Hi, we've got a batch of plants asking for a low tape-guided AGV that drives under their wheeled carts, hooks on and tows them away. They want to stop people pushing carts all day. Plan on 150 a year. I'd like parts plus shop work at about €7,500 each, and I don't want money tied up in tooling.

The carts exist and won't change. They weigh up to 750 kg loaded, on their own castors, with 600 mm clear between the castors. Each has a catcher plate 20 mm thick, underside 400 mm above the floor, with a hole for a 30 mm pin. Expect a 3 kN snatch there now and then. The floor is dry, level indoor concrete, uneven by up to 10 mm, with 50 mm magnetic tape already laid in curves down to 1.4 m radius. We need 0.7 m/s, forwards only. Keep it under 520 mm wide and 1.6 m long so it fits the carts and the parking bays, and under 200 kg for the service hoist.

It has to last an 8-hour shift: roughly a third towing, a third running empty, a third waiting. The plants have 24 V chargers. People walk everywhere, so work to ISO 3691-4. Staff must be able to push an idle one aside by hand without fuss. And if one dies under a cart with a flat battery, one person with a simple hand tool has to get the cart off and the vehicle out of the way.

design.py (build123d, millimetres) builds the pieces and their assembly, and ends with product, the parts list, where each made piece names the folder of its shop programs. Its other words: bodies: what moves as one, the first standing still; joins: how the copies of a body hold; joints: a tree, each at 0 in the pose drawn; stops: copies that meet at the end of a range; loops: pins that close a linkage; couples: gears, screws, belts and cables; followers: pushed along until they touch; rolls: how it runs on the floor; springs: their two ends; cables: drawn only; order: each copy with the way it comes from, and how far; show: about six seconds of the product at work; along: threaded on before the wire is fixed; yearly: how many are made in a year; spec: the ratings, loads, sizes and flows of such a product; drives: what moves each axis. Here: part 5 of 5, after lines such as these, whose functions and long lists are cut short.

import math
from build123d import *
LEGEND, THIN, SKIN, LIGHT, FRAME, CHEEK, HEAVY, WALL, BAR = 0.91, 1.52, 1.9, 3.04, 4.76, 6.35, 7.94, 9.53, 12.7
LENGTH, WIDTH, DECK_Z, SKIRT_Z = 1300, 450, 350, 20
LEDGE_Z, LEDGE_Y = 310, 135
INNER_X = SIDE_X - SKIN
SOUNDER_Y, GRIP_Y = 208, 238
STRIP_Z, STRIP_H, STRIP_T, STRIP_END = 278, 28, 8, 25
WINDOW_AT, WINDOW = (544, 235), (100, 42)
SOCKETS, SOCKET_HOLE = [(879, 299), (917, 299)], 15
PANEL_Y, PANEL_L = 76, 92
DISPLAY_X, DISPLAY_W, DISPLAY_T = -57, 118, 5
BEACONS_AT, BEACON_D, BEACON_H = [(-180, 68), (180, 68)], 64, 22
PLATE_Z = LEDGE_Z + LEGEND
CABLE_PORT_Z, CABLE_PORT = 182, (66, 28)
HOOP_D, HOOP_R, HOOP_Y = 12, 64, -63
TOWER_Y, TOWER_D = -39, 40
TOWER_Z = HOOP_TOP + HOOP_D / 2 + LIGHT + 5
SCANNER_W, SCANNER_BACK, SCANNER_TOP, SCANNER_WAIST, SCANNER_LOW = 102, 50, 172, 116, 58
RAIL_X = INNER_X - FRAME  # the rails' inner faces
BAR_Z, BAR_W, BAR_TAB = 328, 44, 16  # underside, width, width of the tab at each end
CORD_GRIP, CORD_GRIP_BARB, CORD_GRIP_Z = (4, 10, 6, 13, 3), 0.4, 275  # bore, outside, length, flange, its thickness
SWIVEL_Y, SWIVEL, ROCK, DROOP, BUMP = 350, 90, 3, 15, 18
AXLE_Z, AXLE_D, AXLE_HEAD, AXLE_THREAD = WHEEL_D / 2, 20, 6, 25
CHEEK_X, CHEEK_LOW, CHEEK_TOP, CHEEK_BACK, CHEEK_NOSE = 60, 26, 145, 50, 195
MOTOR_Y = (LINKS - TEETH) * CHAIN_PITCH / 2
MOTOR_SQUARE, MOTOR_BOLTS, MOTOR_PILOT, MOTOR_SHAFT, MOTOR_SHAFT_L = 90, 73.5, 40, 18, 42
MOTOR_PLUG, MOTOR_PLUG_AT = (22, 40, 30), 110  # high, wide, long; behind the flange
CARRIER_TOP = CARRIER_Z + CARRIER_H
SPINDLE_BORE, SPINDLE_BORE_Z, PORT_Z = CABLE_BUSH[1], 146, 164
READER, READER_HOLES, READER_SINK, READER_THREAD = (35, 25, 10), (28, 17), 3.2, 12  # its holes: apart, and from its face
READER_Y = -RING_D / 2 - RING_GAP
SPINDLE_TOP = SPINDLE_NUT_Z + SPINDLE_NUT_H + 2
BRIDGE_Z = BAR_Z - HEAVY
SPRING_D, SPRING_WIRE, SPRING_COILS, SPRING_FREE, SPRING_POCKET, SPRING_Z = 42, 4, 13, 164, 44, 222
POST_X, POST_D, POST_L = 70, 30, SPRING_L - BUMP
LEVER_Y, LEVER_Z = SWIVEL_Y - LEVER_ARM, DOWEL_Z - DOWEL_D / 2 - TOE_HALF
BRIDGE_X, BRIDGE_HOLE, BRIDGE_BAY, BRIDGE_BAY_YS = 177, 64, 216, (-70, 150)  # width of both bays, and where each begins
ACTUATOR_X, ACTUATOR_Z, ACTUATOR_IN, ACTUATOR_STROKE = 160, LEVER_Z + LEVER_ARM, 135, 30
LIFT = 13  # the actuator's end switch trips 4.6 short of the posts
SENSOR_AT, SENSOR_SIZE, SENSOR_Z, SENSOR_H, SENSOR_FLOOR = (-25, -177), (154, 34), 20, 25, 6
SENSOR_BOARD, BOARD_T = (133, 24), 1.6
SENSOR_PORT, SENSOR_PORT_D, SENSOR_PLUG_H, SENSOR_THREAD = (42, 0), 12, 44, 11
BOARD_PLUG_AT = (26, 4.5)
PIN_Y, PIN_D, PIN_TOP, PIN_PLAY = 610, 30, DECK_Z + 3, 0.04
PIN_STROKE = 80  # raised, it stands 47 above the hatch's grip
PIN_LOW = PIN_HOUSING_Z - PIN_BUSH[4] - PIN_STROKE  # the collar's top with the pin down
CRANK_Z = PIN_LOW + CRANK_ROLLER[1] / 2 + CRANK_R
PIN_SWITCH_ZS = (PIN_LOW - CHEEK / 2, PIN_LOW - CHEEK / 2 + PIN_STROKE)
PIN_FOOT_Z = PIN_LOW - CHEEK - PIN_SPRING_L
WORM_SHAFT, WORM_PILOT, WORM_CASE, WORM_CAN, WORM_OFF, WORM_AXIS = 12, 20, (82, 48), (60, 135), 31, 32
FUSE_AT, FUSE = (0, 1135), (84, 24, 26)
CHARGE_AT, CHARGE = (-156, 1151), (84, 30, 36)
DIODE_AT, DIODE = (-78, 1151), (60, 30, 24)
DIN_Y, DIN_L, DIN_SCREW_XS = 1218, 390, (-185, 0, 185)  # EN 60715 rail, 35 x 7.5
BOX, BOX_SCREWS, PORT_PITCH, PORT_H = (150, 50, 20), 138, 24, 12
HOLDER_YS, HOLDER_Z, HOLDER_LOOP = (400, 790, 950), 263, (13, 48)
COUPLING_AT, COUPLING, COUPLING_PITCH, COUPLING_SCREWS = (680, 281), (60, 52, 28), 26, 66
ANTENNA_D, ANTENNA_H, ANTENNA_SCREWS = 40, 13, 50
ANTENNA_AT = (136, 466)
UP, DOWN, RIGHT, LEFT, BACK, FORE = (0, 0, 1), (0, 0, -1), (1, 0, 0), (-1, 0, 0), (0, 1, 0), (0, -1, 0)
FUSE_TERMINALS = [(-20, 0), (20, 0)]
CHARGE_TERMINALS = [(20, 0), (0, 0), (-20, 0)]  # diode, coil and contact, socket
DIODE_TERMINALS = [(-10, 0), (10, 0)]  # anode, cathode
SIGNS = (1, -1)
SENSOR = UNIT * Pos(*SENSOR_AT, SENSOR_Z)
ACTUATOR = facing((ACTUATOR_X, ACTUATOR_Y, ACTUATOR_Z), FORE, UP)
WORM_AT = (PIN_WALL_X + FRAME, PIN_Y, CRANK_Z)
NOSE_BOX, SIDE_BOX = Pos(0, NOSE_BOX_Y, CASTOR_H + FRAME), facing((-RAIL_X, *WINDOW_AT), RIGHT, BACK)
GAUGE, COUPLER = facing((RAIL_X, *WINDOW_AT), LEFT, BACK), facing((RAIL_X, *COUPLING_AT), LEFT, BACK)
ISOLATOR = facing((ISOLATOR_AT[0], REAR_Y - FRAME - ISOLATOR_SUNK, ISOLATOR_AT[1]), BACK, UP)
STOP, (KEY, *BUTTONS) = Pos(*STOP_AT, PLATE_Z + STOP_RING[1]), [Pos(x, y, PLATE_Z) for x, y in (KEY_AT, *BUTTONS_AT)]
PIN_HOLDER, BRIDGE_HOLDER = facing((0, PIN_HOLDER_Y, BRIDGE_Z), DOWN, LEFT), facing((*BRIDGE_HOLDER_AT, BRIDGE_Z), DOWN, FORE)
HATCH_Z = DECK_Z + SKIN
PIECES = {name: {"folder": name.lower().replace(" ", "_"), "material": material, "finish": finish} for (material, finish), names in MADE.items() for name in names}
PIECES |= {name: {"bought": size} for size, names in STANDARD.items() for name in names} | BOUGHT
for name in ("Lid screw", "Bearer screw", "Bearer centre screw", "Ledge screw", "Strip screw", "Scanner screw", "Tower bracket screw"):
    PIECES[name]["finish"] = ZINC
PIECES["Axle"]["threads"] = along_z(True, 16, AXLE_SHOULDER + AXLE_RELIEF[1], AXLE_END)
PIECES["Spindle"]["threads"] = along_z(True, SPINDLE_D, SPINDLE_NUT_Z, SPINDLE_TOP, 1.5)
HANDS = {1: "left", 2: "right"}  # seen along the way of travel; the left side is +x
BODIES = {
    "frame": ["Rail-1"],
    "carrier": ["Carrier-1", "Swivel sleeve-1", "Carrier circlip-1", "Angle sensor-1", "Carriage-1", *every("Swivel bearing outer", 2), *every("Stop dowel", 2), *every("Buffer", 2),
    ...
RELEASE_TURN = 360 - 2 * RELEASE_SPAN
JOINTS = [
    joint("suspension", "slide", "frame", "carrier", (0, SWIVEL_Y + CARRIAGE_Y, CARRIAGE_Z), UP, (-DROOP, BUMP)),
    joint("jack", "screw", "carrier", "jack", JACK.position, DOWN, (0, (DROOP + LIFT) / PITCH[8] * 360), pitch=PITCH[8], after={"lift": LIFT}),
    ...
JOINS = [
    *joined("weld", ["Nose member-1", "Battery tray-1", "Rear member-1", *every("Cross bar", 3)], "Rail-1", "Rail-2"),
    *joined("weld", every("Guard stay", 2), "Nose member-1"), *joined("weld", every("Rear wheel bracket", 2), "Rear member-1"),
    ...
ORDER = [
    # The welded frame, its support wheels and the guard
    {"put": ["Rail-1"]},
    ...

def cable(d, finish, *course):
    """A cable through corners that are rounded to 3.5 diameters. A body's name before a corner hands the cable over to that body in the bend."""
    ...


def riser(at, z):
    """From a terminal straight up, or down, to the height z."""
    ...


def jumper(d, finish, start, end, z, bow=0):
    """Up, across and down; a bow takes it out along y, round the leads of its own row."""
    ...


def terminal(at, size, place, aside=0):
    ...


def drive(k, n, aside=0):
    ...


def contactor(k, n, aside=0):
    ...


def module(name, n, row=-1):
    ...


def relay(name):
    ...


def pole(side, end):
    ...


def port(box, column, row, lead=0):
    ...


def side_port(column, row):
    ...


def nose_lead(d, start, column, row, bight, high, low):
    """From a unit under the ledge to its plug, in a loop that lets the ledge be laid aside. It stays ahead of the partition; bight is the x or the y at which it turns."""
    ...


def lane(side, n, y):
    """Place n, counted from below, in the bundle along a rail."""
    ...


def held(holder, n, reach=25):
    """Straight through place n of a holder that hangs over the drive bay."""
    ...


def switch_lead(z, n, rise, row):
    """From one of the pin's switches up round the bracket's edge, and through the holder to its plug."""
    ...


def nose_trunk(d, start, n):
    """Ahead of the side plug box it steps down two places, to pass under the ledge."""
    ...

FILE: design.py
def side_trunk(d, start, n):
    x, y, z = lane(-1, n, WINDOW_AT[0] + BOX[0] / 2 - 12)
    low = WINDOW_AT[1] + (-11, 11, 20)[n]
    return cable(d, GREY_CABLE, *riser(start, z), lane(-1, n, start[1]), (x, y + 80, z), (x, y + 30, low), (x, y, low))


def sensor_leads(side, finish):
    """Inside the tape sensor, from its socket to the board, in a loop that lets the lid be lifted and unplugged: the supply's leads lie beside those of the data."""
    (x, y), z = BOARD_PLUG_AT, SENSOR_FLOOR + BOARD_T + 2.6
    front, end, back = y - 14 - side, -10 - side, y + side
    course = [*riser((SENSOR_PORT[0], SENSOR_PORT[1] - 1.5 * side, SENSOR_H + LIGHT - SENSOR_THREAD), z), (x + 2, front, z), (end, front, z), (end, back, z), (x - 2, back, z)]
    return cable(1.6, finish, "cradle", *[tuple((SENSOR * Pos(at)).position) for at in course])


def coupling(k, end, lead=0):
    return tuple((COUPLER * Pos(end * (COUPLING[0] / 2 + lead), -SIGNS[k - 1] * COUPLING_PITCH / 2, COUPLING[2] / 2)).position)


def drive_cable(k):
    """From a drive to the coupling."""
    x, _, z = lane(1, 0, 0)
    z += 1 + MOTOR_CABLE * (2 - k)
    return cable(MOTOR_CABLE, ORANGE, *riser(drive(k, 0), z), (x, HOLDER_YS[2] + 36, z), (x, HOLDER_YS[1] - 20, z), coupling(k, 1, 15), coupling(k, 1))


def motor_cable(k):
    """From the coupling, held nowhere for the half metre in which it twists, down the spindle and out to its motor."""
    side, (x, _, z) = SIGNS[k - 1], coupling(k, -1)
    plug_y, plug_z = SWIVEL_Y - side * MOTOR_Y, AXLE_Z + (MOTOR_SQUARE + MOTOR_PLUG[0]) / 2
    return cable(MOTOR_CABLE, ORANGE, coupling(k, -1), (x, SWIVEL_Y + x - 9 * side, z), "carrier", (4.2 * side - 2, SWIVEL_Y - 4.2 * side - 2, SPINDLE_TOP + 23), "spindle", (5.6 * side, SWIVEL_Y + side, PORT_Z + 7),
                 "cradle", (5.6 * side, plug_y, plug_z), (side * (CHEEK_X - MOTOR_PLUG_AT + MOTOR_PLUG[2] / 2), plug_y, plug_z))


RED, BLUE, ORANGE, YELLOW_CABLE, GREY_CABLE, BLACK_CABLE = "red rubber", "blue rubber", "orange rubber", "yellow rubber", "grey rubber", "black rubber"
MOTOR_CABLE = 11  # screened hybrid for torsion: 3 x 2.5 mm2, a brake pair and the encoder's pairs
LANES = (12, 19, 26, 33, 40, 46.5, 52)
TERMINALS, CONTROLLER, SAFETY, MONITOR = "Fuse terminals", "Controller", "Safety controller", "Speed monitor"
CHARGE_OUT, CHARGE_SIGNAL, CHARGE_IN = [terminal(CHARGE_AT, CHARGE, place) for place in CHARGE_TERMINALS]
ANODE, CATHODE = [terminal(DIODE_AT, DIODE, place) for place in DIODE_TERMINALS]
ISOLATOR_IN, ISOLATOR_OUT = [tuple((ISOLATOR * Pos(14, 14 * s, -50)).position) for s in SIGNS]
TAPE_PLUG = tuple((SENSOR * Pos(*SENSOR_PORT, SENSOR_H + LIGHT + SENSOR_PLUG_H)).position)
TAPE_Z = 146
ANGLE_WAY = [held(BRIDGE_HOLDER, 1, 60)[1], held(BRIDGE_HOLDER, 1)[0]]
PIN_MOTOR_END = (WORM_AT[0] + WORM_AXIS, PIN_Y + WORM_OFF, CRANK_Z + WORM_CASE[0] / 2)
ACTUATOR_GLAND = tuple((ACTUATOR * Pos(-38, 0, 4)).position)
SOCKET_ENDS = [(INNER_X - 22, y, z) for y, z in SOCKETS]


def fuse(n, aside=0):
    return terminal(FUSE_AT, FUSE, FUSE_TERMINALS[n], aside)


# Rails
#   Battery, 24 V, 40 A: two 12 V 65 Ah blocks in series, main fuse, isolator, fuse terminals; 6 mm2.
#   Charge, 20 A, 30 A fuse, 4 mm2: plus socket, charge relay, blocking diode, fuse terminals; so it passes the isolator. The relay's coil hangs on the sockets, on the charger's side of the diode,
#   through a plug contact of each in series. The battery can feed neither coil nor socket, and pulling either plug drops the relay.
#   Brake release, 24 V, 2 A fuse: from the fuse terminals, ahead of stop button, contactors and cut-off, by its own trunk to the key's third contact, and back to both drives' release inputs (0.4 A each).
#   Traction, 24 V, 30 A fuse: through both contactors in series (6 mm2) to the two motor drives (4 mm2), which draw 10.5 A each at rated torque and are limited to 13 A, or 20 N m, at the peak.
#   Auxiliary, 24 V, 7.5 A fuse: ahead of the contactors to the relay board, and from there through the safety controller's two relay outputs: one for the lift actuator (2.5 A), one for the pin motor (3 A).
#   Control, 24 V, 5 A: from the converter to controller, safety controller, speed monitor, radio and relay board, and through their trunks to both plug boxes. The key switch or a low battery turns it off.
#   Sensor, 5 V, 0.5 A: made from the control rail on the relay board, through the side plug box to the tape sensor and the angle sensor.
# Loads and inputs
#   Each gearmotor, with its brake and encoder: its own motor drive, by one hybrid cable through the coupling and down the spindle.
#   Lift actuator and pin motor: relays K1 and K2, and K3, each motor behind a resettable fuse, by the relay trunk to the side plug box.
#   Tape sensor (RS-485), angle sensor (SSI), two pin switches, battery gauge: controller, by the side trunk.
#   Display, key switch, two buttons, tower, sounder, beacons: controller, by the nose trunk. The key's second contact goes on to the converter.
#   Scanner and stop button, two channels each: safety controller, by the nose safety trunk. The lift's end switches and both pin switches reach it by the side safety trunk,
#   the sockets' second plug contacts and the charge relay's by their own lead.
#   Speed monitor: both motors' encoders from their drives, and the angle sensor's line from the controller. It checks the angle against the wheels' difference, and reports by the safety bus.
#   The safety controller's ten outputs: two contactors, two enables, and three opposed pairs that choose the scanner's field, by the field trunk.
#   The scanner's warning output goes to the controller by the nose trunk; that slows to 0.3 m/s under power, so that the brakes close only if the inner field is entered.
#   From 25 degrees of swivel on, the controller keeps the pull, driving or slowing, to 176 N / sine of the angle.
# Fields, length x width, for carts to 900 wide with 600 between their castors. The sums allow 0.15 s and 0.1 m, and 0.26 m/s2 coupled, from the brakes' 240 N.
#   Pin down, to 0.3 m/s: 0.3 x 0.54 m, which passes between the cart's castors. Pin down, faster: 0.55 x 0.7 m.
#   Pin not down, to 0.3 m/s: 0.45 x 1.1 m. Faster: 1.5 x 1.1 m, for a stop within 1.4 m; the warning field is 2.4 m long.
#   Swivel beyond 15 degrees, to 0.3 m/s only: the slow field of either kind, swung to the left or to the right.
# Safety
#   The contactors close only with the lift drawn right back and no plug in a socket; the lift has its supply only while they are open and the vehicle stands.
#   The scanner, a speed above its field's, or the swivel beyond 48 degrees with the pin not down drops both contactors and both drives' enables, and the brakes close;
#   lift, pin, beacons and sensors stay alive. The stop button drops both relay outputs as well: all four motors stop.
# Freeing a vehicle that stands under its cart
#   The key on the ledge, turned left past off, frees both brakes while all else is dead: vehicle and cart can be pushed as one.
#   With no battery at all, the hand release in the -x side draws the pin down and keeps it there; the cart rolls off, and the jack screw lifts the wheels.
CABLES = [
    jumper(5.5, BLACK_CABLE, pole(1, -1), pole(-1, -1), 295),
    jumper(5.5, RED, pole(1, 1), fuse(0), 308),
    jumper(5.5, BLACK_CABLE, pole(-1, 1), module(TERMINALS, 0), 316),
    cable(5.5, RED, *riser(fuse(1), ISOLATOR_IN[2]), (ISOLATOR_IN[0], FUSE_AT[1], ISOLATOR_IN[2]), ISOLATOR_IN),
    cable(5.5, RED, ISOLATOR_OUT, (ISOLATOR_OUT[0], DIN_Y - 35, ISOLATOR_OUT[2]), *riser(module(TERMINALS, 4), ISOLATOR_OUT[2])[::-1]),
    jumper(4.5, RED, CHARGE_OUT, ANODE, 226),
    cable(4.5, RED, *riser(CATHODE, 222), (module(TERMINALS, 5)[0], CATHODE[1], 222), *riser(module(TERMINALS, 5), 222)[::-1]),
    cable(4.5, RED, SOCKET_ENDS[0], (CHARGE_IN[0], *SOCKETS[0]), *riser(CHARGE_IN, SOCKETS[0][1])[::-1]),
    cable(4.5, BLACK_CABLE, SOCKET_ENDS[1], (180, *SOCKETS[1]), (180, DIN_Y - 90, SOCKETS[1][1]), *riser(module(TERMINALS, 3), SOCKETS[1][1])[::-1]),
    *[cable(3, YELLOW_CABLE, (x, y + 4 * s, z), (CHARGE_SIGNAL[0] + aside, y + 4 * s, z), *riser(terminal(CHARGE_AT, CHARGE, CHARGE_TERMINALS[1], aside), z)[::-1]) for (x, y, z), s, aside in zip(SOCKET_ENDS, SIGNS, (-4, 0))],
    jumper(3, YELLOW_CABLE, terminal(CHARGE_AT, CHARGE, CHARGE_TERMINALS[1], 4), module(SAFETY, 3, 1), 252),
    jumper(5.5, RED, module(TERMINALS, 1), contactor(1, 0), 272),
    jumper(5.5, RED, contactor(1, 2), contactor(2, 0), 256),
    *[jumper(4.5, RED, contactor(2, 2, aside), drive(k, 2, -3), z) for k, aside, z in ((1, -4, 264), (2, 4, 250))],
    *[jumper(4.5, BLACK_CABLE, module(TERMINALS, n), drive(k, 2, 3), 242) for k, n in ((1, 6), (2, 2))],
    jumper(4, GREY_CABLE, module(TERMINALS, 3, 1), module("Converter", 3, 1), 246),
    jumper(5, RED, module(TERMINALS, 5, 1), relay("supply"), 318),
    jumper(6, GREY_CABLE, module(SAFETY, 1, 1), relay("safety"), 270),
    *[jumper(4, BLUE, module("Converter", n, 1), module(name, to, 1), z, bow) for n, name, to, z, bow in ((2, "Radio", 2, 258, -30), (1, SAFETY, 5, 256, 30), (0, CONTROLLER, 8, 274, 30))],
    jumper(3, GREY_CABLE, module(CONTROLLER, 15), module("Converter", 1), 256, 24),
    jumper(4, GREY_CABLE, module(CONTROLLER, 13, 1), module(SAFETY, 0, 1), 252),
    jumper(5, "green rubber", module(CONTROLLER, 10, 1), module("Radio", 0, 1), 280),
    *[jumper(4, YELLOW_CABLE, module(SAFETY, n), end, z) for n, end, z in ((3, contactor(2, 1), 288), (4, contactor(1, 1), 290), (5, drive(2, 1), 322), (6, drive(1, 1), 294))],
    *[jumper(4, "violet rubber", module(CONTROLLER, 12 + k), drive(k, 3), z) for k, z in ((1, 278), (2, 258))],
    jumper(5, GREY_CABLE, module(CONTROLLER, 9), relay("commands"), 244),
    *[jumper(4, GREY_CABLE, drive(k, 4), module(MONITOR, n), z) for k, n, z in ((1, 4, 236), (2, 3, 268))],
    jumper(4, GREY_CABLE, module(CONTROLLER, 12, 1), module(MONITOR, 1), 260), jumper(4, YELLOW_CABLE, module(SAFETY, 6, 1), module(MONITOR, 2), 266),
    *[jumper(3, BLUE, module(TERMINALS, n, 1), drive(k, 5), z) for k, n, z in ((1, 7, 242), (2, 6, 318))],
    *[piece(k) for piece in (drive_cable, motor_cable) for k in HANDS],
    side_trunk(7, module(CONTROLLER, 4), 0), side_trunk(7, relay("side"), 1), side_trunk(5, module(SAFETY, 0), 2),
    nose_trunk(7, module(CONTROLLER, 6, 1), 3), nose_trunk(6, module(SAFETY, 1), 4), nose_trunk(5, module(SAFETY, 2), 5), nose_trunk(4, module(TERMINALS, 4, 1), 6),
    cable(5, BLACK_CABLE, *side_port(-2, 1)[::-1], *held(BRIDGE_HOLDER, 0, 40), "carrier", (-7, SWIVEL_Y - 7, SPINDLE_TOP + 17), "spindle", (-2, SWIVEL_Y - 9.5, PORT_Z + 6),
          "cradle", (-4, SWIVEL_Y - 80, TAPE_Z), *riser(TAPE_PLUG, TAPE_Z)[::-1]),
    sensor_leads(1, RED), sensor_leads(-1, GREY_CABLE),
    cable(4.5, BLACK_CABLE, "carrier", (0, SWIVEL_Y + READER_Y - READER[1] - 4, CARRIER_TOP + 5), (0, ANGLE_WAY[0][1], CARRIER_TOP + 5), "frame", *ANGLE_WAY, *side_port(-2, -1)),
    switch_lead(PIN_SWITCH_ZS[0], 1, 65, -1), switch_lead(PIN_SWITCH_ZS[1], 2, 30, 1),
    cable(4, BLACK_CABLE, (RAIL_X - 20, WINDOW_AT[0] - 24, WINDOW_AT[1] - 12), port(SIDE_BOX, -1, -1)),
    cable(5, BLACK_CABLE, *riser(PIN_MOTOR_END, 295), held(PIN_HOLDER, 3, PIN_MOTOR_END[0])[0], held(PIN_HOLDER, 3)[1], *side_port(2, -1)),
    cable(6, BLACK_CABLE, "actuator", ACTUATOR_GLAND, "frame", (ACTUATOR_X, 504, ACTUATOR_GLAND[2]), *held(PIN_HOLDER, 0), *side_port(-1, 1)),
    cable(3, BLACK_CABLE, (ANTENNA_AT[0] + ANTENNA_D / 2, ANTENNA_AT[1], BAR_Z + 5), (BRIDGE_X + 16, ANTENNA_AT[1], BAR_Z + 5), lane(1, 5, 490), lane(1, 5, DIN_Y - 80),
          *riser(module("Radio", 1), lane(1, 5, 0)[2])[::-1]),
    cable(7, YELLOW_CABLE, (0, HOOP_Y + SCANNER_BACK - 5, CABLE_PORT_Z - 2), *riser(port(NOSE_BOX, 0, -1), CABLE_PORT_Z - 2)[::-1]),
    cable(4, GREY_CABLE, (0, TOWER_Y + 11, TOWER_Z - 10.5), (12, 10, CABLE_PORT_Z + 6), *riser(port(NOSE_BOX, 1, -1), CABLE_PORT_Z + 6)[::-1]),
    # The sounder's lead is gripped in the partition. Its free 180 let the hatch be lifted 100 and unplugged, and hang no lower than 210, well above the drive unit
    cable(4, GREY_CABLE, *riser((0, SOUNDER_Y, HATCH_Z - 32), 235), (0, SOUNDER_Y - 43, 235), (0, SOUNDER_Y - 43, CORD_GRIP_Z), (0, port(NOSE_BOX, -1, 1)[1], CORD_GRIP_Z),
          (0, port(NOSE_BOX, -1, 1)[1], 245), *riser(port(NOSE_BOX, -1, 1), 205)[::-1]),
    nose_lead(6, (DISPLAY_X, PANEL_Y, PLATE_Z - 40), -1, -1, {"x": -140}, 240, 170),
    *[nose_lead(4, (x, y, LEDGE_Z - 14), -2, row, {"y": 24}, high, low) for (x, y), row, high, low in zip(BEACONS_AT, (-1, 1), (200, 242), (156, 205))],
    *[nose_lead(5, tuple((at * Pos(5, 14, -45)).position), *to, {"x": x}, high, low)
      for at, to, x, high, low in ((STOP, (1, 1), 160, 222, 178), (KEY, (0, 1), 140, 222, 196), (BUTTONS[0], (2, -1), 160, 240, 160), (BUTTONS[1], (2, 1), 175, 240, 158))],
]

product = {
    "name": "Tape-guided tunnel AGV",
    "yearly": 150,
    "pieces": PIECES,
    "bodies": BODIES,
    "joins": JOINS,
    "joints": JOINTS,
    "stops": [{"joint": "suspension", "at": -DROOP, "between": ["Jack screw-1", "Jack cup-1"]}, {"joint": "suspension", "at": BUMP, "between": ["Carrier-1", "Post-1"]},
              {"joint": "swivel", "at": SWIVEL, "between": ["Spindle finger-1", "Buffer-1"]}, {"joint": "swivel", "at": -SWIVEL, "between": ["Spindle finger-1", "Buffer-2"]},
              {"joint": "rocker", "at": -ROCK, "between": ["Axle housing-1", "Spindle-1"]}, {"joint": "rocker", "at": ROCK, "between": ["Axle housing-2", "Spindle-1"]},
              {"joint": "tow pin", "at": PIN_STROKE, "between": ["Pin collar-1", "Lower pin bush-1"]},
              *[{"joint": "pin release", "at": at, "between": ["Release arm-1", "Release stop-1"]} for at in (0, RELEASE_TURN)]],
    "loops": [{"between": ["actuator rod", "lever"], "at": [ACTUATOR_X, LEVER_Y, ACTUATOR_Z], "axis": RIGHT}],
    # Each motor turns its wheel; the couple is written from the wheel, which is the controller's axis
    "couples": [{"follows": f"{hand} motor", "drive": f"{hand} wheel", "between": [f"Motor sprocket-{k}", f"Axle sprocket-{k}"], "belt": f"Chain-{k}"} for k, hand in HANDS.items()],
    "followers": [{"joint": "tow pin", "between": ["Pin collar-1", "Crank roller outer-1", "Release peg-1"], "toward": 1},
                  {"joint": "suspension", "between": ["Lift dowel-1", "Lever toe-1"], "toward": -1}],
    "springs": [*[{"copy": f"Suspension spring-{k}", "from": ["carrier", [s * POST_X, SWIVEL_Y, SPRING_Z]], "to": ["frame", [s * POST_X, SWIVEL_Y, BRIDGE_Z]]} for k, s in zip(HANDS, SIGNS)],
                {"copy": "Pin spring-1", "from": ["frame", [0, PIN_Y, PIN_FOOT_Z]], "to": ["tow pin", [0, PIN_Y, PIN_LOW - CHEEK]]}],
    "rolls": {"along": FORE, "wheels": [[f"{hand} {name}", f"{piece}-{k}"] for name, piece in (("wheel", "Tyre"), ("castor wheel", "Castor wheel"), ("rear wheel", "Rear wheel")) for k, hand in HANDS.items()]},
    # The wheels get the gearmotors' torque less 3% for the chains. Lift and pin crank have no brake: screw and worm lock themselves
    "drives": [*[{"joint": f"{hand} wheel", "by": [f"Gearmotor-{k}", f"Motor shaft-{k}"], "rated": 15.5, "peak": 19.4, "speed": 600, "brake": True} for k, hand in HANDS.items()],
               {"joint": "lift", "by": ["Lift actuator-1", "Lift actuator rod-1"], "rated": 1500, "peak": 1500, "speed": 6, "brake": True},
               {"joint": "pin crank", "by": ["Pin motor-1", "Pin motor shaft-1"], "rated": 9, "peak": 25, "speed": 180, "brake": True}],
    "cables": CABLES,
    "order": ORDER,
    "show": [{"light": True, "move": {"roll": 400}, "seconds": 1.5}, {"move": {"pin crank": 180}, "seconds": 1}, {"move": {"roll": 800}, "seconds": 1.5},
             {"move": {"swivel": 45}, "seconds": 0.8}, {"move": {"swivel": 0, "pin crank": 360}, "seconds": 1}, {"move": {"lift": LIFT}, "seconds": 1}],
    # A shift is a third each of towing (250 W), running empty (75 W) and waiting (35 W): 40 Ah of the 65
    # It tows 750 kg that stand on the cart's own castors, so its payload is given as the snatch on the pin
    "spec": {"size": [None, WIDTH + 2 * STRIP_T, None], "grams": 150000, "volts": 24, "run_hours": 8,
             "loads": [{"on": "Tow pin-1", "newtons": 3000, "way": BACK, "at": [0, PIN_Y, PIN_TOP]}]},
}
